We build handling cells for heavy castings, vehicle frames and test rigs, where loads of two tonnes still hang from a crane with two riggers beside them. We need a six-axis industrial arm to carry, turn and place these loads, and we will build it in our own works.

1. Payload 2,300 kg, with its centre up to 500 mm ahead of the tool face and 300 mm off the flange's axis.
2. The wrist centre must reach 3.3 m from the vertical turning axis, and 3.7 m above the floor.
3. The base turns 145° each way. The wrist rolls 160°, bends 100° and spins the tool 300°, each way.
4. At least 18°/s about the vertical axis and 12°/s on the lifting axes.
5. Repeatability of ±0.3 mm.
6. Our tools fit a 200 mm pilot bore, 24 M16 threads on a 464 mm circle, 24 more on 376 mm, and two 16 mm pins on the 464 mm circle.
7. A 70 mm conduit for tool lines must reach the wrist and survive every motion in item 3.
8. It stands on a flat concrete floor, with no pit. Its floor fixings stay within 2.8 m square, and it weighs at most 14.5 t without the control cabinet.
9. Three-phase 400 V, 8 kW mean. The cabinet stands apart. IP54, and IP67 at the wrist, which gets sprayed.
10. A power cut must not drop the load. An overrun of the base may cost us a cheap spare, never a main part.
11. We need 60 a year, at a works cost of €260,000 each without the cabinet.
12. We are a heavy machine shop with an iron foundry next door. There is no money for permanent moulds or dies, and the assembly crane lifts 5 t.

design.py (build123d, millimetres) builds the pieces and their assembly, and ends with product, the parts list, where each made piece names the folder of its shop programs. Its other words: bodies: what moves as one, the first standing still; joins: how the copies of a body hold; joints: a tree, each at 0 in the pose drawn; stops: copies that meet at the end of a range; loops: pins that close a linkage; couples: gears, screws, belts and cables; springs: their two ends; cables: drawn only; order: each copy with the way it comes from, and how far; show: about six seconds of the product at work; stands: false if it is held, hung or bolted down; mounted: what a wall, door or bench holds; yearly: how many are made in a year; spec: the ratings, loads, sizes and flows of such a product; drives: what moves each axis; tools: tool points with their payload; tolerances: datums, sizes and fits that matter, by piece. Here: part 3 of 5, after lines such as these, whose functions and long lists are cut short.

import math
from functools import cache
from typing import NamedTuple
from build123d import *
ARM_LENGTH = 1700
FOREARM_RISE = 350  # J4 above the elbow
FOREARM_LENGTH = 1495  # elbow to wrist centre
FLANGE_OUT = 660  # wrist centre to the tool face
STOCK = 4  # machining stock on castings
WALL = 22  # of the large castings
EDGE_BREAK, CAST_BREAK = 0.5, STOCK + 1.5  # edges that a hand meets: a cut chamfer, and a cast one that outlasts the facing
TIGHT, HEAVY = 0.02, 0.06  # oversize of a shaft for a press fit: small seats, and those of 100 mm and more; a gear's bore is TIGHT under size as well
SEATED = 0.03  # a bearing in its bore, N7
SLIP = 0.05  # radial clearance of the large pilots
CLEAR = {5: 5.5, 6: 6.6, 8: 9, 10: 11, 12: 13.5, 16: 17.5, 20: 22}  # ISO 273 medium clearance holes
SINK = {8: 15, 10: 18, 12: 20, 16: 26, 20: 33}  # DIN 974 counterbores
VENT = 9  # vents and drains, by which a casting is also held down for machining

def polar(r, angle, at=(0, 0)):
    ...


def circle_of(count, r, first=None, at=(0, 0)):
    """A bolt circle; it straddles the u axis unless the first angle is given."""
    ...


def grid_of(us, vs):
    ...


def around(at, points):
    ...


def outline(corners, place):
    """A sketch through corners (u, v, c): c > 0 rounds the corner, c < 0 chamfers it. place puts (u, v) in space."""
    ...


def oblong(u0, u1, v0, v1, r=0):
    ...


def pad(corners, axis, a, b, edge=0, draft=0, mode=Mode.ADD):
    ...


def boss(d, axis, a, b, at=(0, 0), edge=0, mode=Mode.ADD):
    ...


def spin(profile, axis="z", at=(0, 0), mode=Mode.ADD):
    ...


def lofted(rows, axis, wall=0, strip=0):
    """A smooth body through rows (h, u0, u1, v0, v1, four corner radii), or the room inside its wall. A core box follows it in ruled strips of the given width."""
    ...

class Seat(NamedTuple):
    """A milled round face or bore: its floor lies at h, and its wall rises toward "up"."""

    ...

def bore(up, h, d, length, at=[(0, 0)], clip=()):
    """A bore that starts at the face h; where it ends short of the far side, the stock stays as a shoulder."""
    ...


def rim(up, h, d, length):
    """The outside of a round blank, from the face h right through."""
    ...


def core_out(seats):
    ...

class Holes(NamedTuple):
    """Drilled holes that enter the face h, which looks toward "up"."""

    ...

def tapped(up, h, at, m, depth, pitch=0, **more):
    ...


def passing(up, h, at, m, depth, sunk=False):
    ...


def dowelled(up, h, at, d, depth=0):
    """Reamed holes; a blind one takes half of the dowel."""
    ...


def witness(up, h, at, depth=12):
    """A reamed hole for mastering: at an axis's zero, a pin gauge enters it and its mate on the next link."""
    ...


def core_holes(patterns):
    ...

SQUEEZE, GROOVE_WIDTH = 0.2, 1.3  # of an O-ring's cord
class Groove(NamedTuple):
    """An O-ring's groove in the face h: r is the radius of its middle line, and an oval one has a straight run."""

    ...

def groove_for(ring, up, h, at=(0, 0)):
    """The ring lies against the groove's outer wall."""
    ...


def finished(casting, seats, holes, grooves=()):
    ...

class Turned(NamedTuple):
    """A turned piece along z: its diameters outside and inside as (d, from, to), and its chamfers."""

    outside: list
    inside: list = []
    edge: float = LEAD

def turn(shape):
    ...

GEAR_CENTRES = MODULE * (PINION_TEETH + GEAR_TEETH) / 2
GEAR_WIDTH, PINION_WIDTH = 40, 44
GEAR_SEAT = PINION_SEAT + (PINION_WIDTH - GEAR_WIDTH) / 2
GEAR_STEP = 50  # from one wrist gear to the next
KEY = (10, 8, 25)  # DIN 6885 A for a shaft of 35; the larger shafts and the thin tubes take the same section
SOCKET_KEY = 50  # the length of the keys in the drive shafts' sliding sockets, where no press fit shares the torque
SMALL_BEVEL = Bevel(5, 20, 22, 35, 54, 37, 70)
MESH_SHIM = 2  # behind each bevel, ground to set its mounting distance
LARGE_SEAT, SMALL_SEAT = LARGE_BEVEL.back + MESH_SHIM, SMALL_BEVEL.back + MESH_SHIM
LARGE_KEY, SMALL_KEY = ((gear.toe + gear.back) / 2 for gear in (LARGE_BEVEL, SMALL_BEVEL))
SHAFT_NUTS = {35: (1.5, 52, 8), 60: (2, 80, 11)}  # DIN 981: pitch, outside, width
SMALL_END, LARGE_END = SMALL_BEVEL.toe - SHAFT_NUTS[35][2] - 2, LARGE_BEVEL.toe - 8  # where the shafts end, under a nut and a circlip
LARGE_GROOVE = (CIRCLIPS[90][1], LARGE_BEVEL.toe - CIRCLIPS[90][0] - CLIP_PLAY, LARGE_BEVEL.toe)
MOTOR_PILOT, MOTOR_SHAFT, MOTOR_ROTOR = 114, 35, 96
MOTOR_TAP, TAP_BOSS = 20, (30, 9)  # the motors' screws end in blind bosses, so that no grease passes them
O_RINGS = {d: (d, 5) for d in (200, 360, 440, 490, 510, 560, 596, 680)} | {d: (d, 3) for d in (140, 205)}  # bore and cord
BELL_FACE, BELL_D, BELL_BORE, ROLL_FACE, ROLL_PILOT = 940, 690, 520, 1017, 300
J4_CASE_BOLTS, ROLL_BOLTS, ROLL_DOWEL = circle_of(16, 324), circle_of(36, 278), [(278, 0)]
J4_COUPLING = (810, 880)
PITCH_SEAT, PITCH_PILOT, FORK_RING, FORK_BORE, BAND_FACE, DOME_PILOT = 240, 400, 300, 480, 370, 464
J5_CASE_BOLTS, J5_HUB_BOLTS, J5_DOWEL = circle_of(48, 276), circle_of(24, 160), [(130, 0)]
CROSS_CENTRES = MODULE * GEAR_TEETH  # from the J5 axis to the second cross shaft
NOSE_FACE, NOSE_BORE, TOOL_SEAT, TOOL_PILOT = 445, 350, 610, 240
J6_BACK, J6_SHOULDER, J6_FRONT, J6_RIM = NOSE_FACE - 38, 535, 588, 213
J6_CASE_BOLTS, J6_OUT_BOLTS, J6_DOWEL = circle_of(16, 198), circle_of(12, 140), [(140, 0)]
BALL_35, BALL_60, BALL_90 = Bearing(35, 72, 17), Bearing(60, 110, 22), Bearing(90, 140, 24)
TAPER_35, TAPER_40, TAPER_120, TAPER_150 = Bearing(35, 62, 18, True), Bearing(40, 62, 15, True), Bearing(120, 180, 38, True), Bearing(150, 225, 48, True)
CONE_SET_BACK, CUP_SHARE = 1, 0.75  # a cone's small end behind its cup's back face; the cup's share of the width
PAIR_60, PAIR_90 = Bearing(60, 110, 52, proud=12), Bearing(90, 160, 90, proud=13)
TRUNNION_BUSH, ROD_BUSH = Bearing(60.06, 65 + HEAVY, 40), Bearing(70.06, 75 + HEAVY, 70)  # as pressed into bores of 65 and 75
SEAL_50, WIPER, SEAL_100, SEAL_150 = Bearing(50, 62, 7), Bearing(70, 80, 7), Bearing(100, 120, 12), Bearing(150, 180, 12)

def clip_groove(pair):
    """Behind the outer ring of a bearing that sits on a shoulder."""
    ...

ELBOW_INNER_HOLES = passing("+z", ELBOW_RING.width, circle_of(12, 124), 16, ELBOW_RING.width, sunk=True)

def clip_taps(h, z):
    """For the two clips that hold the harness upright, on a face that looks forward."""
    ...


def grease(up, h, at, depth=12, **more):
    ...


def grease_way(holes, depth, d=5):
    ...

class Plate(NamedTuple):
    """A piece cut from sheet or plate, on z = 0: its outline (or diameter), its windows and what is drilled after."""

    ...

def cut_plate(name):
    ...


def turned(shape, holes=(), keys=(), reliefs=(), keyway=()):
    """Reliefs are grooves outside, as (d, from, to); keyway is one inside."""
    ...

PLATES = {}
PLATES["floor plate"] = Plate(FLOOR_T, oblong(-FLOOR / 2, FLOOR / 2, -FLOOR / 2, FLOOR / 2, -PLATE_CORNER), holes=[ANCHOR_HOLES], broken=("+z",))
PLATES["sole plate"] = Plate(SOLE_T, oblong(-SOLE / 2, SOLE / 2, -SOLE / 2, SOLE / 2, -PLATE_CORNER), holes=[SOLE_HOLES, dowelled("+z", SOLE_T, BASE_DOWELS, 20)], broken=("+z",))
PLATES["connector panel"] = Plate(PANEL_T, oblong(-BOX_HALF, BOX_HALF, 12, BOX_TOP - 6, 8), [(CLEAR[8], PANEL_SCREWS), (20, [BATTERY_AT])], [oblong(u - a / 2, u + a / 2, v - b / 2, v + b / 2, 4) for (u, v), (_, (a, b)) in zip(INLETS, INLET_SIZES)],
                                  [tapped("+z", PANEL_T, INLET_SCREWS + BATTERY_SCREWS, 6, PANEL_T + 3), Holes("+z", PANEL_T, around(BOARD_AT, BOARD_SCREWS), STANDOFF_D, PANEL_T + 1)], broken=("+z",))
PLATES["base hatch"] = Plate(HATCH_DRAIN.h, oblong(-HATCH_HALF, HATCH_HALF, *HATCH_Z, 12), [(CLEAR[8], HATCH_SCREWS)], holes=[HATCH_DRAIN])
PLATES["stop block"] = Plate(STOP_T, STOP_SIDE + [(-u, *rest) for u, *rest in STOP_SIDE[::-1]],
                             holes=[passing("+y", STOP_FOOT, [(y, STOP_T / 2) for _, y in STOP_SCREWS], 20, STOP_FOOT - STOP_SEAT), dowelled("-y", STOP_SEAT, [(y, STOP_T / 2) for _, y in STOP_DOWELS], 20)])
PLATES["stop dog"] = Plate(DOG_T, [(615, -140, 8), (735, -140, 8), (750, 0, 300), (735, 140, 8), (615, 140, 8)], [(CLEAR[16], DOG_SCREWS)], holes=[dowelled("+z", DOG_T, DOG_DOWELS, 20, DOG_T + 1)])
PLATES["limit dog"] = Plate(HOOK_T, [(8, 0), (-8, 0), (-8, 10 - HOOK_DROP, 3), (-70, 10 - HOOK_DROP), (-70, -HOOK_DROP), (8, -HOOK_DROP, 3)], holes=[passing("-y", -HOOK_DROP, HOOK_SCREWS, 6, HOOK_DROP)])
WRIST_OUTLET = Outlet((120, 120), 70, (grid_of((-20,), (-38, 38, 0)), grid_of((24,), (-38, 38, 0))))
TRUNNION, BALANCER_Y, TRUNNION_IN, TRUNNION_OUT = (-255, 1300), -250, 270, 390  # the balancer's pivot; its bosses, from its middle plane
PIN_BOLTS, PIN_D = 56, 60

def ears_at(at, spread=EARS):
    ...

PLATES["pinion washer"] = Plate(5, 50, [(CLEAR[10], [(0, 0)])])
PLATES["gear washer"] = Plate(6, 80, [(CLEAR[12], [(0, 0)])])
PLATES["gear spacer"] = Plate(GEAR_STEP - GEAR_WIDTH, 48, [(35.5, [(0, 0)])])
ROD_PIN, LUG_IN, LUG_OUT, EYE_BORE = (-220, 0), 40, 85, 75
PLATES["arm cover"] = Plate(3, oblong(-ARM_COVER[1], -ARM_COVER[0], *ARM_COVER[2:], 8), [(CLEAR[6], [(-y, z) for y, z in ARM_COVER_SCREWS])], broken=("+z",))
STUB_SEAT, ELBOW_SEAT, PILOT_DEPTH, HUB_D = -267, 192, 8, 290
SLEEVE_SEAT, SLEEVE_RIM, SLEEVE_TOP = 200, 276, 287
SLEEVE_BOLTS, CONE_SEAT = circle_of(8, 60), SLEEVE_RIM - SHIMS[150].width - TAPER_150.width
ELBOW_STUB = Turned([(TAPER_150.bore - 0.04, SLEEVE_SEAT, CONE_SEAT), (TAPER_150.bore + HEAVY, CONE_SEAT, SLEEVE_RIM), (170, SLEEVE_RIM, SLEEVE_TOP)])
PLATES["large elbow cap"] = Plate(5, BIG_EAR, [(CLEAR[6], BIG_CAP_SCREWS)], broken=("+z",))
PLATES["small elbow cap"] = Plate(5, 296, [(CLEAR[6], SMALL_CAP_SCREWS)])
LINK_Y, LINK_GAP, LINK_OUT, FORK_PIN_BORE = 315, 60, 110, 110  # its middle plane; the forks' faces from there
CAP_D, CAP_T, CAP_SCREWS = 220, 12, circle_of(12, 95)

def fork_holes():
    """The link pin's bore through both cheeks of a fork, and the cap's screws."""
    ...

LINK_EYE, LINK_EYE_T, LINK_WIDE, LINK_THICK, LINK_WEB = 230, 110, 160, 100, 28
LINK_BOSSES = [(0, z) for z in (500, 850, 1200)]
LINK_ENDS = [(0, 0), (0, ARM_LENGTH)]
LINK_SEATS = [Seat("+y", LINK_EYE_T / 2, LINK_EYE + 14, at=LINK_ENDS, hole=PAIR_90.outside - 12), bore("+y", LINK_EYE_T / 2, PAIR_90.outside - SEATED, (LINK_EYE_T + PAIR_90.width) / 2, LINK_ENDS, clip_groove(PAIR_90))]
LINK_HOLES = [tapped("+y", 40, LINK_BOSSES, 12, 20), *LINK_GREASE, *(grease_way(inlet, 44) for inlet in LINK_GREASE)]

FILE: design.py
@cache
def link_casting():
    half, r = LINK_EYE_T / 2, LINK_EYE / 2
    with BuildPart() as link:
        section = [(-LINK_WIDE / 2, 0), (-LINK_WIDE / 2 + 2, -LINK_THICK / 2, 6), (LINK_WIDE / 2 - 2, -LINK_THICK / 2, 6), (LINK_WIDE / 2, 0), (LINK_WIDE / 2 - 2, LINK_THICK / 2, 6), (-LINK_WIDE / 2 + 2, LINK_THICK / 2, 6)]
        pad(section, "z", 0, ARM_LENGTH)
        for sign in (1, -1):
            pad(oblong(-45, 45, 140, ARM_LENGTH - 140, 35), "y", sign * LINK_WEB / 2, sign * (LINK_THICK / 2 + 1), draft=-8, mode=Mode.SUBTRACT)
        spin([(0, 0), (30, 0), (26, 40, 4), (0, 40)], "y", LINK_BOSSES)
        spin([(0, -half), (r - 2, -half, 5), (r, 0), (r - 2, half + STOCK), (0, half + STOCK)], "y", LINK_ENDS)
        spin([(0, -r + 10), (20, -r + 10), (14, -r - 5), (0, -r - 5)], "x", LINK_ENDS)
        spin([(0, -half - 1), (76.3, -half - 1), (75.2, 0), (76.3, half + 5), (0, half + 5)], "y", LINK_ENDS, mode=Mode.SUBTRACT)
    return link.part


def make_rear_link():
    return finished(link_casting(), LINK_SEATS, LINK_HOLES)


# The cap holds the pin in one cheek. From the other, a screw draws the washer and the sleeve against the bearing's inner rings, and these against the pin's shoulder
LINK_GRIP, LINK_SLEEVE_END = PAIR_90.width / 2 + PAIR_90.proud, LINK_OUT + 3
LINK_PIN = Turned([(PAIR_90.bore - 0.02, -LINK_OUT, LINK_GRIP), (FORK_PIN_BORE - 0.03, LINK_GRIP, LINK_OUT)], edge=1.5)
LINK_SLEEVE = Turned([(FORK_PIN_BORE - 0.03, -LINK_SLEEVE_END, -LINK_GRIP)], [(PAIR_90.bore + 0.02, -LINK_SLEEVE_END, -LINK_GRIP)])
LINK_PIN_HOLES = [tapped("+z", LINK_OUT, [(0, 0)], 16, 30), tapped("-z", -LINK_OUT, [(0, 0)], 20, 36)]
PLATES["link cap"] = Plate(CAP_T, CAP_D, [(CLEAR[16], [(0, 0)])], holes=[passing("+z", CAP_T, CAP_SCREWS, 8, CAP_T)])
PLATES["link washer"] = Plate(16, 130, [(CLEAR[20], [(0, 0)])])


def make_link_pin():
    return turned(LINK_PIN, LINK_PIN_HOLES)


def make_link_sleeve():
    return turned(LINK_SLEEVE)


def make_link_washer():
    return cut_plate("link washer")


def make_link_cap():
    return cut_plate("link cap")


# ---------------------------------------------------------------- spring balancer: origin on its trunnions, x toward the rod's eye
BALANCER_R, BALANCER_BORE, BALANCER_FRONT, BALANCER_REAR, BALANCER_LID = 230, 416, 85, -690, -715
HEAD_BOLTS, LID_SCREWS = circle_of(16, 229), circle_of(6, 115)
BOSS_FACE = TRUNNION_IN - 5
HEAD_T, HEAD_HUB = 35, 160
ROD_D, ROD_THREAD, ROD_PITCH, EYE_REACH, EYE_T, PISTON_T, PISTON_D = 70, 42, 3, 300, 68, 60, 410
ROD_BODY = 825  # from the eye's shank to the piston


class Coil(NamedTuple):
    """A shot-peened and pre-set spring with ground ends; for the balancer's, which are hot coiled, how deep the piston's step for it lies."""

    outside: float
    wire: float
    active: float
    free: float
    step: float = 0

    def pilot(self):
        return self.outside - 2 * self.wire - 4


# They are wound to opposite hands. At J2 = 100 they press with 29 and 19 kN and stay 62 and 63 clear of solid
SPRINGS = {"outer": Coil(400, 38, 7.5, 930, 30), "inner": Coil(310, 30, 9.5, 900, 15)}
BALANCER_VENTS = Holes("-x", BALANCER_REAR, circle_of(4, 160), VENT, 32)
BALANCER_SEATS = [Seat("+x", BALANCER_FRONT, 504, hole=BALANCER_BORE), bore("+x", BALANCER_FRONT, BALANCER_BORE + 8, 14)]
BALANCER_HOLES = [tapped("+x", BALANCER_FRONT, HEAD_BOLTS, 12, 28), tapped("-x", BALANCER_LID, LID_SCREWS, 8, 16),
                  *(Holes(side, sign * BOSS_FACE, [(0, 0)], TRUNNION_BUSH.outside - HEAVY, 60, fine=True) for side, sign in (("+y", 1), ("-y", -1)))]
HEAD_VENTS = Holes("+x", BALANCER_FRONT + HEAD_T, circle_of(4, 90), VENT, HEAD_T + 12)
SPRING_SEAT, HEAD_BACK = BALANCER_FRONT + 5, BALANCER_FRONT - 8
HEAD_SEATS = [Seat("-x", BALANCER_FRONT, 496, 8, spigot=BALANCER_BORE + 8 - 2 * SLIP), Seat("+x", HEAD_HUB, 128, hole=ROD_D - 3), bore("+x", HEAD_HUB, ROD_BUSH.outside - HEAVY, HEAD_HUB - HEAD_BACK + 0.5),
              bore("+x", HEAD_HUB, WIPER.outside, WIPER.width)]
ROD = Turned([(ROD_THREAD, -ROD_BODY - PISTON_T - 40, -ROD_BODY), (ROD_D, -ROD_BODY, 0), (ROD_THREAD, 0, 56)], edge=2)
ROD_RELIEF = (37.6, 0, 8)
ROD_THREADS = [(ROD.outside[0][1], -ROD_BODY - PISTON_T + 10), (ROD_RELIEF[2] - 4, ROD.outside[2][2])]
PIN_HEAD, PIN_HEAD_T = 140, 14
PIN_HEAD_HOLES = passing("+z", PIN_HEAD_T, circle_of(6, PIN_BOLTS), 8, PIN_HEAD_T)
PIVOT_PIN = Turned([(PIN_D - 0.03, -168, 0), (PIN_HEAD, 0, PIN_HEAD_T)])
BUSH_MIDDLE = BOSS_FACE - TRUNNION_BUSH.width / 2 - TRUNNION_OUT  # along the pin: there its grease comes out, on top, clear of the load
GREASE_STEP = -86
PIVOT_PIN_HOLES = [PIN_HEAD_HOLES, grease("+z", PIN_HEAD_T, [(0, 0)]), Holes("+z", PIN_HEAD_T, [(0, 0)], 9, PIN_HEAD_T - GREASE_STEP),
                   Holes("+z", GREASE_STEP, [(0, 0)], 8, GREASE_STEP - BUSH_MIDDLE + 3), Holes("+y", PIN_D / 2, [(0, BUSH_MIDDLE)], 5, PIN_D / 2)]
# A nut draws the sleeve against the inner rings of the eye's bearing, and these against the pin's shoulder
EYE_GRIP, EYE_NUT_SEAT = PAIR_60.width / 2 + PAIR_60.proud, -2 * LUG_OUT - 3
EYE_THREAD = (60, SHAFT_NUTS[60][0], EYE_NUT_SEAT - 14, EYE_NUT_SEAT + 5)
EYE_PIN = Turned([(PAIR_60.bore - 0.02, EYE_THREAD[2], EYE_GRIP - LUG_OUT), (EYE_BORE - 0.03, EYE_GRIP - LUG_OUT, 0), (PIN_HEAD, 0, PIN_HEAD_T)])
EYE_SLEEVE = Turned([(EYE_BORE - 0.03, EYE_NUT_SEAT, -EYE_GRIP - LUG_OUT)], [(PAIR_60.bore + 0.02, EYE_NUT_SEAT, -EYE_GRIP - LUG_OUT)])
PLATES["piston"] = Plate(PISTON_T, PISTON_D, holes=[Holes("+z", PISTON_T, circle_of(4, 100), VENT, PISTON_T + 1), Holes("+z", PISTON_T, [(0, 0)], ROD_THREAD + 0.5, PISTON_T + 1)],
                         seats=[Seat("+z", PISTON_T - spring.step, outside + 6, spring.step, spigot=spring.pilot(), cored=False) for spring, outside in zip(SPRINGS.values(), (PISTON_D, SPRINGS["outer"].pilot()))])
EYE_GREASE = grease("+y", 72, [(0, EYE_T / 2)], 8)
PLATES["rod eye"] = Plate(EYE_T, [(-EYE_REACH, -42), (-110, -42, 100), (-45, -72, 72), (72, -72, 71), (72, 72, 71), (-45, 72, 72), (-110, 42, 100), (-EYE_REACH, 42)],
                          [(PAIR_60.outside - 2 * STOCK, [(0, 0)])], seats=[bore("+z", EYE_T, PAIR_60.outside - SEATED, (EYE_T + PAIR_60.width) / 2, clip=clip_groove(PAIR_60))],
                          holes=[tapped("-x", -EYE_REACH, [(0, EYE_T / 2)], ROD_THREAD, 62, ROD_PITCH), EYE_GREASE, grease_way(EYE_GREASE, 20)])
PLATES["balancer lid"] = Plate(10, 264, [(CLEAR[8], LID_SCREWS)])


@cache
def balancer_casting():
    r, front = BALANCER_BORE / 2, BALANCER_FRONT + STOCK
    with BuildPart() as case:
        spin([(0, front), (246, front), (246, 25, 10), (BALANCER_R, 0, 30), (BALANCER_R, BALANCER_REAR, 55), (140, BALANCER_REAR, 10), (134, BALANCER_LID), (0, BALANCER_LID)], "x")
        boss(140, "y", -BOSS_FACE, BOSS_FACE, edge=8)
        boss(44, "z", -BALANCER_R - 22, BALANCER_R + 22, (-420, 0), edge=5)  # lifting bosses
        spin([(0, front + 1), (r, front + 1), (r, BALANCER_REAR + 28, 12), (95, BALANCER_REAR + 28), (95, BALANCER_LID - 1), (0, BALANCER_LID - 1)], "x", mode=Mode.SUBTRACT)
        core_holes(BALANCER_HOLES)
    return case.part


def make_balancer_case():
    return finished(balancer_casting(), BALANCER_SEATS, [BALANCER_VENTS, *BALANCER_HOLES])


@cache
def balancer_head_casting():
    top, low = BALANCER_FRONT + HEAD_T, BALANCER_FRONT - STOCK
    pilot, rim = SPRINGS["inner"].pilot() / 2, SPRINGS["outer"].outside / 2 + 3
    with BuildPart() as head:
        spin([(33.5, HEAD_BACK), (pilot - 1, HEAD_BACK), (pilot, SPRING_SEAT), (rim, SPRING_SEAT), (rim + 1, HEAD_BACK), (215, HEAD_BACK), (216, low), (246, low), (245, top, 4), (68, top, 10), (62, HEAD_HUB + STOCK), (33.5, HEAD_HUB + STOCK)], "x")
    return head.part


HEAD_HOLES = [passing("+x", BALANCER_FRONT + HEAD_T, HEAD_BOLTS, 12, HEAD_T)]


def make_balancer_head():
    return finished(balancer_head_casting(), HEAD_SEATS, [HEAD_VENTS, *HEAD_HOLES])


def make_balancer_rod():
    with BuildPart() as rod:
        turn(ROD)
        spin(oblong(ROD_RELIEF[0] / 2, ROD_D / 2, *ROD_RELIEF[1:]), mode=Mode.SUBTRACT)
    return rod.part


def make_pivot_pin():
    return turned(PIVOT_PIN, PIVOT_PIN_HOLES)


def make_eye_pin():
    return turned(EYE_PIN, [PIN_HEAD_HOLES])


def make_eye_sleeve():
    return turned(EYE_SLEEVE)


def make_piston():
    return cut_plate("piston")


def make_rod_eye():
    return cut_plate("rod eye")


def make_balancer_lid():
    return cut_plate("balancer lid")


def make_rod_nut():
    with BuildPart() as nut:
        with BuildSketch():
            RegularPolygon(65 / 2, 6, major_radius=False)
            Circle(ROD_THREAD / 2, mode=Mode.SUBTRACT)
        extrude(amount=34)
    return nut.part


def coil(sizes, length):
    with BuildPart() as spring:
        spin(oblong(sizes.outside / 2 - sizes.wire, sizes.outside / 2, 0, length))
    return spring.part


def make_outer_spring():
    return coil(SPRINGS["outer"], SPRING_LENGTHS["outer"])


def make_inner_spring():
    return coil(SPRINGS["inner"], SPRING_LENGTHS["inner"])


# ---------------------------------------------------------------- forearm: origin on the elbow, x along it
ROLL = (0, FOREARM_RISE)
BACK_FACE, BACK_D, BACK_PILOT, BACK_WALL, FRONT_WALL = -560, 600, 500, -535, 775
FOREARM_ROWS = [(-545, -262, 262, 70, 630, 190, 190, 150, 150), (-380, -260, 194, -66, 622, 75, 80, 90, 90), (-180, -260, 190, -185, 606, 50, 50, 80, 80), (0, -260, 188, -212, 588, 50, 50, 90, 90), (200, -252, 188, -110, 562, 50, 50, 100, 100),
                (400, -218, 187, 80, 544, 90, 90, 135, 135), (560, -186, 185, 162, 537, 170, 170, 172, 172), (700, -183, 183, 167, 533, 175, 175, 175, 175)]
BELL = [(178, 590), (196, 650, 120), (332, 810, 30), (334, 865), (BELL_D / 2, 880), (BELL_D / 2, BELL_FACE + STOCK)]
TAIL_SIDE = [(-230, 230), (-780, -40, 300), (-1375, -135, 115), (-1375, 135, 115), (-950, 160, 300), (-700, 290, 200), (-620, 560, 30), (-230, 560)]
TAIL_PLAN = [(-230, 186), (-600, LINK_Y + LINK_OUT, 200), (-1400, LINK_Y + LINK_OUT), (-1400, 308), (-553, 308), (-535, 186)]
SIDE_PADS, SIDE_PAD_FACE, SIDE_PAD_Z = (15, 225), (-275, 203), (390, 480)
TOP_PADS, TOP_PAD_FACE = [(-140, -100), (420, -100)], (616, 554)
PAD_WALL, BOSS_WALL = 33, 30  # the pads and bosses are cored from within to these thicknesses, so that the wall feeds them
PANEL_AT, PANEL_FACE, PANEL_HOLE = (-400, 440), -285, 50
SIDE_COVER_AT, SIDE_COVER_FACE = (sum(SIDE_PADS) / 2, sum(SIDE_PAD_Z) / 2), 196
PLATES["outlet plate"] = Plate(3, oblong(-98, 150, -80, 80, 10), [(CLEAR[6], grid_of((-86, 138), (-68, 68))), (CLEAR[6], ears_at((0, 0), WRIST_OUTLET.ears)), (PANEL_HOLE, [(0, 0)])])
PLATES["side cover"] = Plate(3, oblong(-62, 62, -62, 62, 8), [(CLEAR[6], grid_of((-50, 50), (-50, 50)))])
TAIL_PAD, TAIL_BOSSES, TAIL_FACE = [(-655, 255), (-655, 335)], [(-1118, 100), (-560, 540)], LINK_Y + LINK_OUT + 8
TOP_BOSSES = [(30, 598), (580, 548)]  # along the forearm, and their faces
FOREARM_CLIPS = clip_taps(120, -40)
WRIST_MOTOR_ANGLES = {"J4": 300, "J5": 60, "J6": 180}
WRIST_SOCKETS = {"J4": 210, "J5": 150, "J6": 180}  # where their plugs point
GEARBOX_BOLTS = [polar(276, lobe + step, ROLL) for lobe in WRIST_MOTOR_ANGLES.values() for step in (30, 50, 70, 90)]
SIDE_PAD_TAPS = [tapped(side, face, grid_of(SIDE_PADS, SIDE_PAD_Z), 12, 20) for side, face in zip(("-y", "+y"), SIDE_PAD_FACE)]
FOREARM_GREASE = grease("+z", FOREARM_RISE + BELL_D / 2 + 8, [(905, 0)])
FOREARM_DRAIN = tapped("-z", FOREARM_RISE - 330, [(865, 130)], 10, 16)  # the outlet of the J4 grease, beside the arm's buffer pad when the forearm is folded
FOREARM_VENT = tapped("-y", -BELL_D / 2 + 5, [(820, FOREARM_RISE)], 10, 16)
FOREARM_SEATS = [Seat("+y", ELBOW_SEAT, HUB_D, PILOT_DEPTH, hole=180, lead=True), Seat("-y", STUB_SEAT, TAPER_150.bore, PILOT_DEPTH, hole=80, lead=True),
                 Seat("+x", BELL_FACE, BELL_D + 12, at=[ROLL], hole=BELL_BORE - 8), bore("+x", BELL_FACE, BELL_BORE, 24, [ROLL]), Seat("+x", FRONT_WALL - BALL_90.width, BALL_90.outside - SEATED, BALL_90.width, [ROLL], 126, lead=True),
                 Seat("-x", BACK_FACE, BACK_D + 2, at=[ROLL], hole=BACK_PILOT - 8), bore("-x", BACK_FACE, BACK_PILOT, 10, [ROLL]), Seat("-x", BACK_WALL + BALL_90.width, BALL_90.outside - SEATED, BALL_90.width, [ROLL], 126, lead=True)]
FOREARM_HOLES = [tapped("+y", ELBOW_SEAT, ELBOW_INNER_HOLES.at, 16, 42), tapped("-y", STUB_SEAT, SLEEVE_BOLTS, 10, 26), tapped("+x", BELL_FACE, around(ROLL, J4_CASE_BOLTS), 16, 32), tapped("-x", BACK_FACE, GEARBOX_BOLTS, 12, 24),
                 *fork_holes(),
                 *(tapped("+z", h, [at], 8, 22) for h, at in zip(TOP_PAD_FACE, TOP_PADS)), *(tapped("+z", h, [(x, 0)], 12, 18) for x, h in TOP_BOSSES),
                 tapped("-y", PANEL_FACE, around(PANEL_AT, [at for _, centres in PLATES["outlet plate"].rounds[:2] for at in centres]), 6, 14), tapped("+y", SIDE_COVER_FACE, around(SIDE_COVER_AT, PLATES["side cover"].rounds[0][1]), 6, 14),
                 tapped("+y", TAIL_FACE, TAIL_PAD + TAIL_BOSSES, 12, 20), FOREARM_CLIPS, FOREARM_VENT, grease_way(FOREARM_VENT, 70, 8),
                 FOREARM_GREASE, grease_way(FOREARM_GREASE, 96, 8), FOREARM_DRAIN, grease_way(FOREARM_DRAIN, 84, 8), witness("-y", -BELL_D / 2 - 8, (880, FOREARM_RISE)),
                 *(tapped(side, sign * (BELL_D / 2 + 8), [(880, FOREARM_RISE + step) for step in (-45, 45)], 12, 20) for side, sign in (("+y", 1), ("-y", -1)))]


@cache
def forearm_tail():
    with BuildPart() as tail:
        pad(TAIL_SIDE, "y", 170, LINK_Y + LINK_OUT, edge=10)
        pad(TAIL_PLAN, "z", -200, 700, mode=Mode.INTERSECT)
        pad([(-1375, -135, 115), (-1100, -92), (-990, 40, 30), (-990, 126), (-1375, 126, 115)], "y", LINK_Y - LINK_OUT, 330)
        pad([(-1400, -200), (-800, -200), (-1118, 22, 60), (-1118, 200), (-1400, 200)], "y", LINK_Y - LINK_GAP, LINK_Y + LINK_GAP, mode=Mode.SUBTRACT)
        pad([(-1045, 0, 25), (-790, 8, 100), (-672, 62, 20), (-672, 262, 15), (-935, 120, 200), (-1045, 112, 20)], "y", 345, 500, mode=Mode.SUBTRACT)
        pad([(-632, 85, 20), (-420, 188, 30), (-420, 515, 30), (-590, 515, 30), (-632, 350, 60)], "y", 332, 500, mode=Mode.SUBTRACT)
        pad(oblong(-1088, -1020, 42, 108, 25), "y", 245, 500, mode=Mode.SUBTRACT)
    return tail.part


@cache
def forearm_casting(strip=0):
    with BuildPart() as room:
        add(lofted(FOREARM_ROWS, "x", WALL))
        pad(oblong(-400, 400, -400, 800), "x", BACK_WALL + 35, 690, mode=Mode.INTERSECT)
        spin([(0, 640), (150, 640), (190, 690), (225, FRONT_WALL - 40), (0, FRONT_WALL - 40)], "x", ROLL)
    with BuildPart() as forearm:
        add(lofted(FOREARM_ROWS, "x", strip=strip))
        spin([(0, BELL[0][1]), *BELL, (0, BELL[-1][1])], "x", ROLL)
        spin([(0, BACK_FACE - STOCK), (BACK_D / 2, BACK_FACE - STOCK), (BACK_D / 2, -520, 12), (250, -470), (0, -470)], "x", ROLL)
        add(forearm_tail())
        for x in SIDE_PADS:
            pad(oblong(x - 28, x + 28, SIDE_PAD_Z[0] - 28, SIDE_PAD_Z[1] + 28, 27), "y", *SIDE_PAD_FACE)
        pad(oblong(852, 908, FOREARM_RISE - 73, FOREARM_RISE + 73, 27), "y", -BELL_D / 2 - 8, BELL_D / 2 + 8)
        pad(oblong(877, 933, -73, 73, 27), "z", FOREARM_RISE + 300, FOREARM_GREASE.h)
        boss(36, "z", FOREARM_DRAIN.h, FOREARM_RISE - 285, FOREARM_DRAIN.at)
        for h, (x, y) in zip(TOP_PAD_FACE, TOP_PADS):
            pad(oblong(x - 30, x + 30, y - 30, -y + 30, 29), "z", h - 40, h)
        for x, h in TOP_BOSSES:
            boss(50, "z", h - 30, h, (x, 0), edge=5)
        pad(around(PANEL_AT, PLATES["outlet plate"].edge), "y", -215, PANEL_FACE)
        pad([(PANEL_AT[0] + 150, PANEL_FACE), (PANEL_AT[0] + 215, -255), (PANEL_AT[0] + 150, -255)], "z", PANEL_AT[1] - 70, PANEL_AT[1] + 70)
        pad(around(SIDE_COVER_AT, PLATES["side cover"].edge), "y", 160, SIDE_COVER_FACE)
        pad(oblong(TAIL_PAD[0][0] - 22, TAIL_PAD[0][0] + 22, TAIL_PAD[0][1] - 22, TAIL_PAD[1][1] + 22, 21), "y", 395, TAIL_FACE)
        boss(48, "y", 380, TAIL_FACE, TAIL_BOSSES)
        boss(36, "y", FOREARM_VENT.h, -300, FOREARM_VENT.at)
        add(room.part, mode=Mode.SUBTRACT)
        for x in SIDE_PADS:
            pad(oblong(x - 18, x + 18, SIDE_PAD_Z[0] - 18, SIDE_PAD_Z[1] + 18, 17), "y", SIDE_PAD_FACE[0] + PAD_WALL, SIDE_PAD_FACE[1] - PAD_WALL, mode=Mode.SUBTRACT)
        for h, (x, y) in zip(TOP_PAD_FACE, TOP_PADS):
            pad(oblong(x - 20, x + 20, y - 18, -y + 18, 19), "z", FOREARM_RISE, h - PAD_WALL, mode=Mode.SUBTRACT)
        for x, h in TOP_BOSSES:
            boss(36, "z", FOREARM_RISE, h - BOSS_WALL, (x, 0), mode=Mode.SUBTRACT)
        with BuildPart(mode=Mode.SUBTRACT):  # the root of the tail is hollow
            pad([(-498, 120), (-498, 290, 20), (-440, 290, 30), (-290, 190, 30), (-290, 120)], "z", 100, 520)
            pad([(-498, 142, 40), (-270, 252), (-270, 530), (-498, 530)], "y", 100, 300, mode=Mode.INTERSECT)
        boss(380, "y", ELBOW_SEAT - 55, ELBOW_SEAT + PILOT_DEPTH, edge=-5)
        boss(300, "y", STUB_SEAT + 42, STUB_SEAT - PILOT_DEPTH, edge=-5)
        spin([(0, BELL_FACE + 9), (BELL_BORE / 2 - STOCK, BELL_FACE + 9), (BELL_BORE / 2 - STOCK, BELL_FACE - 23), (BELL_BORE / 2 + 8, BELL_FACE - 23), (BELL_BORE / 2 + 8, 895), (285, 885), (285, 830), (245, FRONT_WALL), (0, FRONT_WALL)], "x", ROLL, Mode.SUBTRACT)
        boss(BACK_PILOT - 8, "x", BACK_FACE - 9, BACK_WALL, ROLL, mode=Mode.SUBTRACT)
        boss(126, "x", BACK_FACE, FRONT_WALL + 1, ROLL, mode=Mode.SUBTRACT)
        boss(180, "y", 0, ELBOW_SEAT + 9, mode=Mode.SUBTRACT)
        boss(80, "y", 0, STUB_SEAT - 9, mode=Mode.SUBTRACT)
        boss(PANEL_HOLE, "y", -200, PANEL_FACE - 1, PANEL_AT, mode=Mode.SUBTRACT)
        boss(80, "y", 140, SIDE_COVER_FACE + 1, SIDE_COVER_AT, mode=Mode.SUBTRACT)
        with BuildPart(mode=Mode.SUBTRACT):  # the opening for the harness, with round corners in the loaded belly
            pad(oblong(-180, 110, -230, 15, 60), "x", 60, 420)
            pad(oblong(70, 520, -180, 110, 80), "z", -240, 20, mode=Mode.INTERSECT)
        pad(oblong(-400, -230, -150, 110, 50), "z", -250, 40, mode=Mode.SUBTRACT)
        pad(oblong(-245, 175, -65, -15), "x", FOREARM_CLIPS.h - WALL, FOREARM_CLIPS.h)  # a bridge for the harness
        core_out(FOREARM_SEATS)
        core_holes(FOREARM_HOLES)
    return forearm.part


def make_forearm():
    return finished(forearm_casting(), FOREARM_SEATS, [*SIDE_PAD_TAPS, *FOREARM_HOLES])


def make_outlet_plate():
    return cut_plate("outlet plate")


def make_side_cover():
    return cut_plate("side cover")


# The wrist gearbox: three motors, three gears, three shafts one inside the other
WRIST_MOTOR_FACE, GEARBOX_FLANGE, GEARBOX_ROOM = -752, -585, -728
WRIST_MOTORS = {name: polar(GEAR_CENTRES, angle, ROLL) for name, angle in WRIST_MOTOR_ANGLES.items()}
WRIST_GEAR_X = {name: WRIST_MOTOR_FACE + GEAR_SEAT + k * GEAR_STEP for k, name in enumerate(("J6", "J5", "J4"))}
GEARBOX_PLUGS = tapped("-x", WRIST_MOTOR_FACE + 6, circle_of(3, 122, 0, ROLL), 10, 22)
REAR_BEARING = WRIST_GEAR_X["J6"] - PLATES["gear spacer"].t - BALL_35.width
REAR_FLOAT = 0.5  # of the two inner shafts, which slide in their sockets and carry no thrust

GEARBOX_SEATS = [Seat("+x", BACK_FACE, BACK_D + 14, 10, [ROLL], spigot=BACK_PILOT - 2 * SLIP), Seat("-x", WRIST_MOTOR_FACE, 246, at=list(WRIST_MOTORS.values()), hole=MOTOR_PILOT - 8),
                 bore("-x", WRIST_MOTOR_FACE, MOTOR_PILOT, 26, list(WRIST_MOTORS.values())), bore("+x", REAR_BEARING + BALL_35.width, BALL_35.outside + TIGHT, BALL_35.width + REAR_FLOAT, [ROLL])]
GEARBOX_HOLES = [passing("-x", GEARBOX_FLANGE, GEARBOX_BOLTS, 12, BACK_FACE - GEARBOX_FLANGE),
                 tapped("-x", WRIST_MOTOR_FACE, [polar(100, angle + 45 + 90 * k, WRIST_MOTORS[name]) for name, angle in WRIST_MOTOR_ANGLES.items() for k in range(4)], 12, MOTOR_TAP)]
GEARBOX_GROOVE = groove_for(O_RINGS[510], "+x", BACK_FACE, ROLL)


@cache
def gearbox_casting():
    motors = list(WRIST_MOTORS.values())
    with BuildPart() as box:
        spin([(0, BACK_FACE + 8), (BACK_PILOT / 2 + STOCK, BACK_FACE + 8), (BACK_PILOT / 2 + STOCK, BACK_FACE + STOCK), (BACK_D / 2, BACK_FACE + STOCK), (BACK_D / 2, GEARBOX_FLANGE, 5), (172, GEARBOX_FLANGE, 12), (170, GEARBOX_PLUGS.h, 12), (0, GEARBOX_PLUGS.h)], "x", ROLL)
        spin([(0, GEARBOX_FLANGE + 5), (82, GEARBOX_FLANGE + 5), (82, -700, 15), (118, -718, 8), (118, WRIST_MOTOR_FACE - STOCK), (0, WRIST_MOTOR_FACE - STOCK)], "x", motors)
        boss(100, "x", WRIST_MOTOR_FACE, GEARBOX_ROOM, ROLL)
        boss(304, "x", GEARBOX_ROOM, BACK_FACE + 9, ROLL, mode=Mode.SUBTRACT)
        boss(118, "x", GEARBOX_ROOM, BACK_FACE + 9, motors, mode=Mode.SUBTRACT)
        boss(TAP_BOSS[0], "x", GEARBOX_ROOM - 1, GEARBOX_ROOM + TAP_BOSS[1], [at for at in GEARBOX_HOLES[1].at if math.dist(at, ROLL) < GEAR_CENTRES])
        boss(100, "x", GEARBOX_ROOM - 1, REAR_BEARING + BALL_35.width, ROLL)
        boss(BALL_35.outside - 2 * STOCK, "x", REAR_BEARING - 6, GEARBOX_ROOM, ROLL, mode=Mode.SUBTRACT)
        core_out(GEARBOX_SEATS[1:])
    return box.part


def make_wrist_gearbox():
    return finished(gearbox_casting(), GEARBOX_SEATS, [GEARBOX_PLUGS, *GEARBOX_HOLES], [GEARBOX_GROOVE])


# The bevels of J5 and J6 have short shafts of their own, in a cartridge that is built and shimmed on the bench; z counts from the wrist centre
BULKHEAD, BULKHEAD_T, CARTRIDGE_PILOT, CARTRIDGE_BACK = -330, 34, 195, -348
CARTRIDGE_BEARINGS = (-LARGE_SEAT - BALL_90.width, -300)
FRONT_CUP, REAR_CUP = -SMALL_SEAT - TAPER_35.width, -270  # the shoulders of the J6 bevel shaft's taper rollers, back to back
COUPLING_FACE, SOCKET_END, COUPLING_END = CARTRIDGE_BEARINGS[1] - 4, -372, -435
CARTRIDGE_BOLTS, COUPLING_BOLTS = circle_of(8, 116), circle_of(8, 38)
CARTRIDGE = Turned([(256, CARTRIDGE_BACK, BULKHEAD), (CARTRIDGE_PILOT - SLIP, BULKHEAD, BULKHEAD + BULKHEAD_T), (170, BULKHEAD + BULKHEAD_T, -LARGE_SEAT)],
                   [(BALL_90.outside - SEATED, CARTRIDGE_BACK, CARTRIDGE_BEARINGS[1] + BALL_90.width), (126, CARTRIDGE_BEARINGS[1] + BALL_90.width, CARTRIDGE_BEARINGS[0]), (BALL_90.outside - SEATED, CARTRIDGE_BEARINGS[0], -LARGE_SEAT)])
CARTRIDGE_HOLES = passing("-z", CARTRIDGE_BACK, CARTRIDGE_BOLTS, 10, BULKHEAD - CARTRIDGE_BACK)
J5_BEVEL_SHAFT = Turned([(90 + TIGHT, COUPLING_FACE, CARTRIDGE_BEARINGS[1] + BALL_90.width), (100, CARTRIDGE_BEARINGS[1] + BALL_90.width, CARTRIDGE_BEARINGS[0]), (90 + TIGHT, CARTRIDGE_BEARINGS[0], -LARGE_END)],
                        [(TAPER_40.outside - SEATED, COUPLING_FACE, REAR_CUP), (56, REAR_CUP, FRONT_CUP), (TAPER_35.outside - SEATED, FRONT_CUP, -LARGE_END)], 0.5)
J5_BEVEL_KEY, J5_BEVEL_GROOVE = (90, -LARGE_KEY), (LARGE_GROOVE[0], -LARGE_GROOVE[2], -LARGE_GROOVE[1])
J5_BEVEL_TAPS = tapped("-z", COUPLING_FACE, COUPLING_BOLTS, 6, 22)
J5_COUPLING = Turned([(100, COUPLING_END, CARTRIDGE_BEARINGS[1])], [(60 + SLIP, COUPLING_END, COUPLING_FACE), (90 + SLIP, COUPLING_FACE, CARTRIDGE_BEARINGS[1])], 0.5)
J5_COUPLING_HOLES = passing("-z", COUPLING_END, COUPLING_BOLTS, 6, COUPLING_FACE - COUPLING_END)
J6_COLLAR = FRONT_CUP + CONE_SET_BACK - MESH_SHIM
J6_BEVEL_SHAFT = Turned([(SEAL_50.bore, SOCKET_END, REAR_CUP - TAPER_40.width), (40 + TIGHT, REAR_CUP - TAPER_40.width, REAR_CUP), (39.5, REAR_CUP, J6_COLLAR), (35 + TIGHT, J6_COLLAR, -SMALL_END)], edge=0.5)
J6_BEVEL_KEY, J6_BEVEL_THREAD = (35, -SMALL_KEY), (35, SHAFT_NUTS[35][0], -SMALL_BEVEL.toe - 2, -SMALL_END)
J6_SOCKET = Holes("-z", SOCKET_END, [(0, 0)], 35 + SLIP, 64, fine=True)


def make_bevel_cartridge():
    return turned(CARTRIDGE, [CARTRIDGE_HOLES])


def make_j5_bevel_shaft():
    return turned(J5_BEVEL_SHAFT, [J5_BEVEL_TAPS], [J5_BEVEL_KEY], [J5_BEVEL_GROOVE])


def make_j5_coupling():
    return turned(J5_COUPLING, [J5_COUPLING_HOLES], keyway=J5_COUPLING.inside[0])


def make_j6_bevel_shaft():
    return turned(J6_BEVEL_SHAFT, [J6_SOCKET], [J6_BEVEL_KEY], keyway=(J6_SOCKET.d, SOCKET_END, SOCKET_END + J6_SOCKET.depth))


class Shaft(NamedTuple):
    """A length of tube or bar with ground ends, along z as along the forearm. It carries torque only, and its front end slides into a keyed socket."""

    d: float
    hole: float
    ends: tuple
    seats: tuple  # the shoulders where the ground lengths end
    keys: tuple  # the middles of the gear's key and of the socket's


SHAFT_STOCK = 1  # on the diameter
J4_SHAFT = Shaft(90, 69, (WRIST_GEAR_X["J4"] + BALL_60.width + 1, J4_COUPLING[1]), (BACK_WALL + BALL_90.width, FRONT_WALL - BALL_90.width), (WRIST_GEAR_X["J4"] + 47, 850))
J5_SHAFT = Shaft(60, 43, (WRIST_GEAR_X["J5"] + BALL_35.width + 1, FOREARM_LENGTH + SOCKET_END - 4), (WRIST_GEAR_X["J4"] + BALL_60.width, FOREARM_LENGTH + COUPLING_END - 4), (WRIST_GEAR_X["J5"] + 34, FOREARM_LENGTH + SOCKET_END - 34))
# The J6 shaft spans 1,765 between its bearing in the J5 gear and its socket: it sags 0.6 and would whirl at 1,410 rpm, against 860 in use
J6_SHAFT = Shaft(35, 0, (REAR_BEARING, FOREARM_LENGTH + SOCKET_END + 60), (WRIST_GEAR_X["J5"] + BALL_35.width, FOREARM_LENGTH + SOCKET_END - 4), (WRIST_GEAR_X["J6"] + 20, FOREARM_LENGTH + SOCKET_END + 30))


def shaft_shape(shaft):
    (a, b), seat = shaft.ends, shaft.d + TIGHT
    return Turned([(seat, a, shaft.seats[0]), (shaft.d + SHAFT_STOCK, *shaft.seats), (seat, shaft.seats[1], b)], [(shaft.hole, a, b)] if shaft.hole else [], 0.4)


def keyseats(shaft):
    return [(shaft.d, z, length) for z, length in zip(shaft.keys, (KEY[2], SOCKET_KEY))]


def drive_shaft(shaft):
    return turned(shaft_shape(shaft), keys=keyseats(shaft))


def make_j4_shaft():
    return drive_shaft(J4_SHAFT)


def make_j5_shaft():
    return drive_shaft(J5_SHAFT)


def make_j6_shaft():
    return drive_shaft(J6_SHAFT)


# ---------------------------------------------------------------- wrist: origin on its centre, J5 along y
WRIST_BACK = ROLL_FACE - FOREARM_LENGTH
WRIST_FLANGE, WRIST_R, SLEEVE_HOLE = WRIST_BACK + 38, 165, 112
WRIST_SIDES = (-PITCH_SEAT - 8, SLEEVE_SEAT + 8)
NECK = [(306, WRIST_BACK - STOCK), (306, WRIST_FLANGE, 5), (256, WRIST_FLANGE, 15), (190, -380, 100), (140, -240, 300), (138, -60)]
NECK_ROOM = [(146, WRIST_BACK - 9), (146, WRIST_FLANGE), (156, -385), (142, BULKHEAD - STOCK, -4), (CARTRIDGE_PILOT / 2 - STOCK, BULKHEAD - STOCK), (CARTRIDGE_PILOT / 2 - STOCK, BULKHEAD + BULKHEAD_T),
             (132, BULKHEAD + BULKHEAD_T, -6), (118, -240), (116, -60)]
CARTRIDGE_TAPS = tapped("-x", BULKHEAD, CARTRIDGE_BOLTS, 10, 20)
SLEEVE_TAPS = circle_of(12, 64)
ROLL_SINKS = Holes("+x", WRIST_FLANGE, ROLL_BOLTS, CLEAR[16], 40, sink=SINK[16], sunk=17)
WRIST_PLUGS = tapped("+x", WRIST_R + 3, [(-85, 0), (85, 0)], 10, 33)
WRIST_SEATS = [Seat("-x", WRIST_BACK, 626, hole=ROLL_PILOT - 8), bore("-x", WRIST_BACK, ROLL_PILOT, 10), Seat("-x", BULKHEAD, 264, hole=CARTRIDGE_PILOT - 8), bore("-x", BULKHEAD, CARTRIDGE_PILOT, BULKHEAD_T + 1),
               Seat("-y", -PITCH_SEAT, PITCH_PILOT, 8, hole=212, lead=True), Seat("+y", SLEEVE_SEAT, TAPER_150.bore, 8, hole=SLEEVE_HOLE, lead=True)]
ROLL_PIN = dowelled("-x", WRIST_BACK, ROLL_DOWEL, 12)
WRIST_HOLES = [passing("-x", WRIST_BACK, ROLL_BOLTS, 16, 22), ROLL_PIN, CARTRIDGE_TAPS, tapped("-y", -PITCH_SEAT, J5_HUB_BOLTS, 20, 35), dowelled("-y", -PITCH_SEAT, J5_DOWEL, 12),
               tapped("+y", SLEEVE_SEAT, SLEEVE_TAPS, 8, 26), witness("-y", -NECK[0][0], (WRIST_BACK + 12, 0)), witness("+z", 250, (0, -228))]
WRIST_GROOVES = [groove_for(O_RINGS[205], "-x", BULKHEAD), groove_for(O_RINGS[140], "+y", SLEEVE_SEAT)]


@cache
def wrist_casting():
    with BuildPart() as wrist:
        spin([(0, NECK[0][1]), *NECK, (0, NECK[-1][1])], "x")
        spin([(0, WRIST_SIDES[0]), (250, WRIST_SIDES[0], 5), (250, -205, 12), (WRIST_R, -175, 30), (WRIST_R, 150, 20), (184, 170, 10), (184, WRIST_SIDES[1], 8), (0, WRIST_SIDES[1])], "y")
        boss(30, "x", WRIST_R - 10, WRIST_PLUGS.h, WRIST_PLUGS.at)
        for z in (-70, 70):
            pad([(WRIST_FLANGE - 5, -90), (WRIST_FLANGE - 5, -232), (-330, -185, 200), (-190, -232), (-110, -90)], "z", z - 12, z + 12)  # gussets
        spin([(0, WRIST_SIDES[0] - 1), (106, WRIST_SIDES[0] - 1), (106, -190), (140, -160), (140, 165, -12), (SLEEVE_HOLE / 2, 165), (SLEEVE_HOLE / 2, WRIST_SIDES[1] + 1), (0, WRIST_SIDES[1] + 1)], "y", mode=Mode.SUBTRACT)
        spin([(0, NECK_ROOM[0][1]), *NECK_ROOM, (0, NECK_ROOM[-1][1])], "x", mode=Mode.SUBTRACT)
        boss(ROLL_SINKS.sink + 1, "x", WRIST_FLANGE - ROLL_SINKS.sunk, WRIST_FLANGE + 1, ROLL_BOLTS, mode=Mode.SUBTRACT)
        core_out(WRIST_SEATS)
    return wrist.part


def make_wrist_housing():
    return finished(wrist_casting(), WRIST_SEATS, [WRIST_PLUGS, *WRIST_HOLES], WRIST_GROOVES)


CROSS = (CROSS_CENTRES, 0)
OVAL_IN, OVAL_FACE, OVAL_R, CROSS_GEAR_Y = 215, 352, 195, 300
OVAL_SCREWS = [polar(OVAL_R - 15, 90 + 22.5 * k) for k in range(9)] + [polar(OVAL_R - 15, 270 + 22.5 * k, CROSS) for k in range(9)] + grid_of([CROSS_CENTRES * k / 4 for k in (1, 2, 3)], (15 - OVAL_R, OVAL_R - 15))
NOSE_HALF = 222
J6_PLUGS = [tapped(up, sign * 172, [(332, 45)], 10, 16) for up, sign in (("+z", 1), ("-z", -1))]  # grease in and out of the J6 room
HAND_BOSSES = [tapped(up, h, [(x, -z), (x, z)], 12, 20) for up, h, x, z in (("-y", -285, 405, 175), ("+y", 275, 416, 196))]
HAND_SEATS = [Seat("+y", OVAL_FACE, 490, at=[(0, 0), CROSS], hole=2 * OVAL_R - 70), Seat("-y", -FORK_RING, 630, hole=FORK_BORE - 8), bore("-y", -FORK_RING, FORK_BORE, 46), Seat("+y", CONE_SEAT, TAPER_150.outside - SEATED, 36, hole=SEAL_150.outside - 2 * STOCK, lead=True), Seat("+y", SLEEVE_SEAT, TAPER_150.bore, 25, [CROSS], SLEEVE_HOLE, lead=True),
              Seat("+x", NOSE_FACE, 418, hole=NOSE_BORE - 8), Seat("+x", J6_BACK - 4, NOSE_BORE, NOSE_FACE - J6_BACK + 4, hole=NOSE_BORE - 8, lead=True)]
HAND_HOLES = [tapped("-y", -FORK_RING, J5_CASE_BOLTS, 12, 31), tapped("+y", SLEEVE_SEAT, around(CROSS, SLEEVE_TAPS), 8, 26), tapped("+y", OVAL_FACE, OVAL_SCREWS, 8, 18), tapped("+x", NOSE_FACE, J6_CASE_BOLTS, 12, 26),
              Holes("+y", CONE_SEAT, [(0, 0)], SEAL_150.outside, SEAL_150.width + 2, fine=True), *J6_PLUGS, *(grease_way(plug, 66, 8) for plug in J6_PLUGS),
              witness("+z", 310, (0, -278)), witness("+z", NOSE_HALF, (420, 0)), *HAND_BOSSES]


def oval(r):
    return oblong(-r, CROSS_CENTRES + r, -r, r, r - 0.5)


@cache
def hand_casting():
    back = NOSE_FACE - STOCK
    with BuildPart() as hand:
        spin([(0, -FORK_RING - STOCK), (310, -FORK_RING - STOCK, -CAST_BREAK), (310, -255, 8), (0, -255)], "y")
        with BuildPart():  # the cheek from the ring to the nose
            pad([(60, -300), (290, -NOSE_HALF, 300), (back, -NOSE_HALF, 12), (back, NOSE_HALF, 12), (290, NOSE_HALF, 300), (60, 300)], "y", 4 - FORK_RING, -200)
            pad([(0, -300), (315, -300, 150), (back + 5, -250), (back + 5, -200), (330, -200), (275, -256, 60), (0, -256)], "z", -400, 400, mode=Mode.INTERSECT)
        pad([(355, -160, 20), (398, -NOSE_HALF, 12), (back, -NOSE_HALF, 12), (back, NOSE_HALF, 12), (398, NOSE_HALF, 12), (355, 160, 20)], "y", -230, 250)
        pad([(190, -52, 70), (370, -175), (370, 175), (190, 52, 70)], "y", -95, OVAL_IN + 5, edge=12)
        pad(oval(OVAL_R), "y", OVAL_IN, OVAL_FACE + STOCK - CAST_BREAK)
        pad(oval(OVAL_R), "y", OVAL_FACE + STOCK - CAST_BREAK, OVAL_FACE + STOCK, draft=45)
        boss(416, "x", back - 5, NOSE_FACE + STOCK)
        boss(34, "z", J6_PLUGS[1].h, J6_PLUGS[0].h, J6_PLUGS[0].at)
        for holes in HAND_BOSSES:
            boss(44, "y", math.copysign(240, holes.h), holes.h, holes.at)
        pad(oval(OVAL_R - 30), "y", OVAL_IN + 28, OVAL_FACE + 9, mode=Mode.SUBTRACT)
        boss(275, "y", OVAL_IN + 5, CONE_SEAT + 36)
        boss(180, "y", SLEEVE_SEAT + 25, OVAL_FACE, CROSS, mode=Mode.SUBTRACT)
        boss(SEAL_150.outside - 2 * STOCK, "y", OVAL_IN - 1, OVAL_FACE, mode=Mode.SUBTRACT)
        spin([(0, -68), (62, -68, 20), (62, 160), (SLEEVE_HOLE / 2, 160), (SLEEVE_HOLE / 2, OVAL_FACE), (0, OVAL_FACE)], "y", CROSS, Mode.SUBTRACT)
        spin([(0, CROSS_CENTRES), (60, CROSS_CENTRES), (66, 378), (140, J6_BACK - 8), (NOSE_BORE / 2 - STOCK, J6_BACK - 8), (NOSE_BORE / 2 - STOCK, NOSE_FACE + 9), (0, NOSE_FACE + 9)], "x", mode=Mode.SUBTRACT)
        pad([(290, -85, 20), (400, -156, 10), (400, 156, 10), (290, 85, 20)], "y", -66, 158, mode=Mode.SUBTRACT)  # cored to even walls
        pad([(358, -138, 15), (402, -162, 10), (402, 162, 10), (358, 138, 15)], "y", 150, 212, mode=Mode.SUBTRACT)
        pad(oblong(-226, -40, -160, 160, 30), "x", 378, 402, mode=Mode.SUBTRACT)
        core_out(HAND_SEATS)
    return hand.part


def make_wrist_fork():
    return finished(hand_casting(), HAND_SEATS, HAND_HOLES)


# The J6 drive runs out along the J5 axis in one sleeve and comes back to the middle in another
# Each shaft runs in two taper rollers, back to back, and has a nut at each end; one shim sets its mesh and one its preload
NEAR_CUP, FAR_CUP, SLEEVE_NOSE, SLEEVE_END = SMALL_SEAT + TAPER_35.width, CROSS_GEAR_Y - TAPER_35.width, SMALL_SEAT + 4, CROSS_GEAR_Y - 4
BEARING_SLEEVE = Turned([(86, SLEEVE_NOSE, SLEEVE_SEAT), *ELBOW_STUB.outside, (90, SLEEVE_TOP, SLEEVE_END)], [(TAPER_35.outside - SEATED, SLEEVE_NOSE, NEAR_CUP), (56, NEAR_CUP, FAR_CUP), (TAPER_35.outside - SEATED, FAR_CUP, SLEEVE_END)])
BEARING_SLEEVE_HOLES = passing("+z", SLEEVE_TOP, SLEEVE_TAPS, 8, SLEEVE_TOP - SLEEVE_SEAT)
CROSS_COLLAR, CROSS_NUT = (NEAR_CUP - CONE_SET_BACK, FAR_CUP + CONE_SET_BACK - MESH_SHIM), CROSS_GEAR_Y + GEAR_WIDTH
CROSS_THREADS = [(35, SHAFT_NUTS[35][0], SMALL_END, SMALL_BEVEL.toe + 2), (35, SHAFT_NUTS[35][0], CROSS_NUT - 2, CROSS_NUT + SHAFT_NUTS[35][2] + 2)]
CROSS_SHAFT = Turned([(35 + TIGHT, SMALL_END, CROSS_COLLAR[0]), (41, *CROSS_COLLAR), (35 + TIGHT, CROSS_COLLAR[1], CROSS_THREADS[1][3])], edge=0.5)
CROSS_KEYS = [(35, SMALL_KEY), (35, CROSS_GEAR_Y + GEAR_WIDTH / 2)]
OVAL_GROOVE = Groove("-z", 0, OVAL_R - 24.5, 3, run=CROSS_CENTRES)
OVAL_PLUGS = tapped("+z", 12, [(CROSS_CENTRES / 2, v) for v in (-130, 130)], 10, 15)  # grease in and out
PLATES["oval cover"] = Plate(12, oval(OVAL_R), holes=[passing("+z", 12, OVAL_SCREWS, 8, 12), OVAL_PLUGS], grooves=[OVAL_GROOVE], broken=("-z", "+z"))
DOME_FLANGE, DOME_TOP = BAND_FACE + 22, 470
DOME_PLUGS = tapped("+z", DOME_TOP, [(0, 0), (-190, 0)], 10, 18)
DOME_SEATS = [Seat("-z", BAND_FACE, 600, hole=456), bore("-z", BAND_FACE, DOME_PILOT, 11)]
DOME_HOLES = [passing("+z", DOME_FLANGE, J5_CASE_BOLTS, 12, DOME_FLANGE - BAND_FACE)]
FLANGE_T, FLANGE_D = FLANGE_OUT - TOOL_SEAT, 520
TOOL_TAPS = tapped("+z", FLANGE_T, circle_of(24, 232) + circle_of(24, 188, 0), 16, 28, broken=True)
FLANGE_BOLT_HEADS = Holes("+z", FLANGE_T - 17, J6_OUT_BOLTS, CLEAR[16], FLANGE_T - 17)
FLANGE_BORE = 200
FLANGE_HOLD_DOWNS = circle_of(4, 240, 0)  # the flange is milled on these screws
PLATES["tool flange"] = Plate(FLANGE_T, FLANGE_D + 2 * STOCK, [(FLANGE_BORE - 2 * STOCK, [(0, 0)])],
                              seats=[Seat("+z", FLANGE_T - 17, SINK[16], 17, J6_OUT_BOLTS, SINK[16] - 8, cored=False, lead=True), bore("+z", FLANGE_T, FLANGE_BORE, FLANGE_T + 0.5), Seat("-z", 7, TOOL_PILOT, 7, hole=FLANGE_BORE, cored=False, lead=True), rim("+z", FLANGE_T, FLANGE_D, FLANGE_T)],
                              holes=[passing("-z", 0, J6_OUT_BOLTS, 16, FLANGE_T), tapped("+z", FLANGE_T, FLANGE_HOLD_DOWNS, 8, FLANGE_T + 3, broken=True), TOOL_TAPS, Holes("+z", FLANGE_T, circle_of(2, 232, 45), 16, FLANGE_T + 1, fine=True, broken=True),
                                     dowelled("-z", 0, J6_DOWEL, 12), witness("+y", FLANGE_D / 2, (0, FLANGE_T / 2), 10)], broken=("+z", "-z"))


def make_bearing_sleeve():
    return turned(BEARING_SLEEVE, [BEARING_SLEEVE_HOLES])


def make_cross_shaft():
    return turned(CROSS_SHAFT, keys=CROSS_KEYS)


def make_oval_cover():
    return cut_plate("oval cover")


def make_oval_ring():
    line = outline(OVAL_GROOVE.line((GROOVE_WIDTH - 1) * OVAL_GROOVE.cord / 2), Vector).outer_wire()
    with BuildPart() as ring:
        with BuildSketch(Plane(line @ 0, z_dir=line % 0)):
            Circle(OVAL_GROOVE.cord / 2)
        sweep(path=line)
    return ring.part


@cache
def dome_casting():
    low = BAND_FACE - STOCK
    with BuildPart() as dome:
        spin([(0, DOME_TOP - 15), (226, DOME_TOP - 15, 18), (228, low), (293, low), (292, DOME_FLANGE, 3), (260, DOME_FLANGE, 5), (252, DOME_TOP, 20), (0, DOME_TOP)])
    return dome.part


def make_wrist_cover():
    return finished(dome_casting(), DOME_SEATS, [DOME_PLUGS, *DOME_HOLES])


def make_tool_flange():
    return cut_plate("tool flange")


# ---------------------------------------------------------------- dress pack
CONDUIT = 70
PROFILE, SLOT, PROFILE_BORE = 45, 6, 10.2
PROFILE_SECTION = [p for k in range(4) for p in [polar(math.hypot(u, v), math.degrees(math.atan2(v, u)) + 90 * k) for u, v in ((PROFILE / 2, -PROFILE / 2), (PROFILE / 2, -SLOT / 2), (PROFILE / 2 - SLOT, -SLOT / 2), (PROFILE / 2 - SLOT, SLOT / 2), (PROFILE / 2, SLOT / 2))]]
OUTRIGGER_AT, FOOT_T, OUTRIGGER_LENGTH = (110, 435), 10, 370
POST_X, POST_Z, POST_LENGTH, POST_STATIONS = OUTRIGGER_AT[0] - PROFILE, 0, 680, (OUTRIGGER_LENGTH - PROFILE / 2, OUTRIGGER_LENGTH - 75)
POST_CLAMPS = (70, 245)
RAIL_Z, RAIL_X, RAIL_LENGTH = 736, -500, 1180

# The retraction slide: x as on the forearm, y and z from the middle of the rail's top. The conduit is clamped to a carriage and runs free through a trumpet;
# the wrist draws the carriage forward, and a spring pushes it back. Its ball guide is a profile rail of size 20 to ISO 12090-1
TRACK_X, TRACK_LENGTH, TRACK_PITCH = -300, 760, 60
TRACK_WIDTH, TRACK_WAIST, TRACK_HEIGHT = 20, 14.6, 17.5
TRACK_HOLES = Holes("+z", TRACK_HEIGHT, [(x, 0) for x in range(TRACK_X + 20, TRACK_X + TRACK_LENGTH, TRACK_PITCH)], 6, TRACK_HEIGHT + 1, sink=9.5, sunk=8.5)
BLOCK_X, BLOCK_LENGTH, BLOCK_BODY, BLOCK_WIDTH, BLOCK_UNDER, BLOCK_TOP = -250, 77.5, 50.5, 44, 4.6, 30
BLOCK_TAPS = tapped("+z", BLOCK_TOP, around((BLOCK_X, 0), grid_of((-18, 18), (-16, 16))), 5, 6)
STROKE, SLIDE_T, SADDLES, HOLDER_X, CARRIAGE_HALF = 650, 15, (-490, 600), -140, 28
SLIDE_TOP = BLOCK_TOP + SLIDE_T  # of the carriage and the saddles
BUMPER_D, BUMPER_HEIGHT, BUMPER_STUD, BUMPER_Z = 20, 15, 12, 35
CARRIAGE_REAR, CARRIAGE_FRONT = SADDLES[0] + 2 * SLIDE_T + BUMPER_HEIGHT, SADDLES[1] - BUMPER_HEIGHT - STROKE
SPRING_AT, SPRING_ROD_D, SPRING_ROD_LENGTH = (-90, 20), 32, SADDLES[1] - SADDLES[0] - SLIDE_T
SPRING_ROD_TAPS = [tapped(up, h, [(0, 0)], 10, 24) for up, h in (("-z", 0), ("+z", SPRING_ROD_LENGTH))]
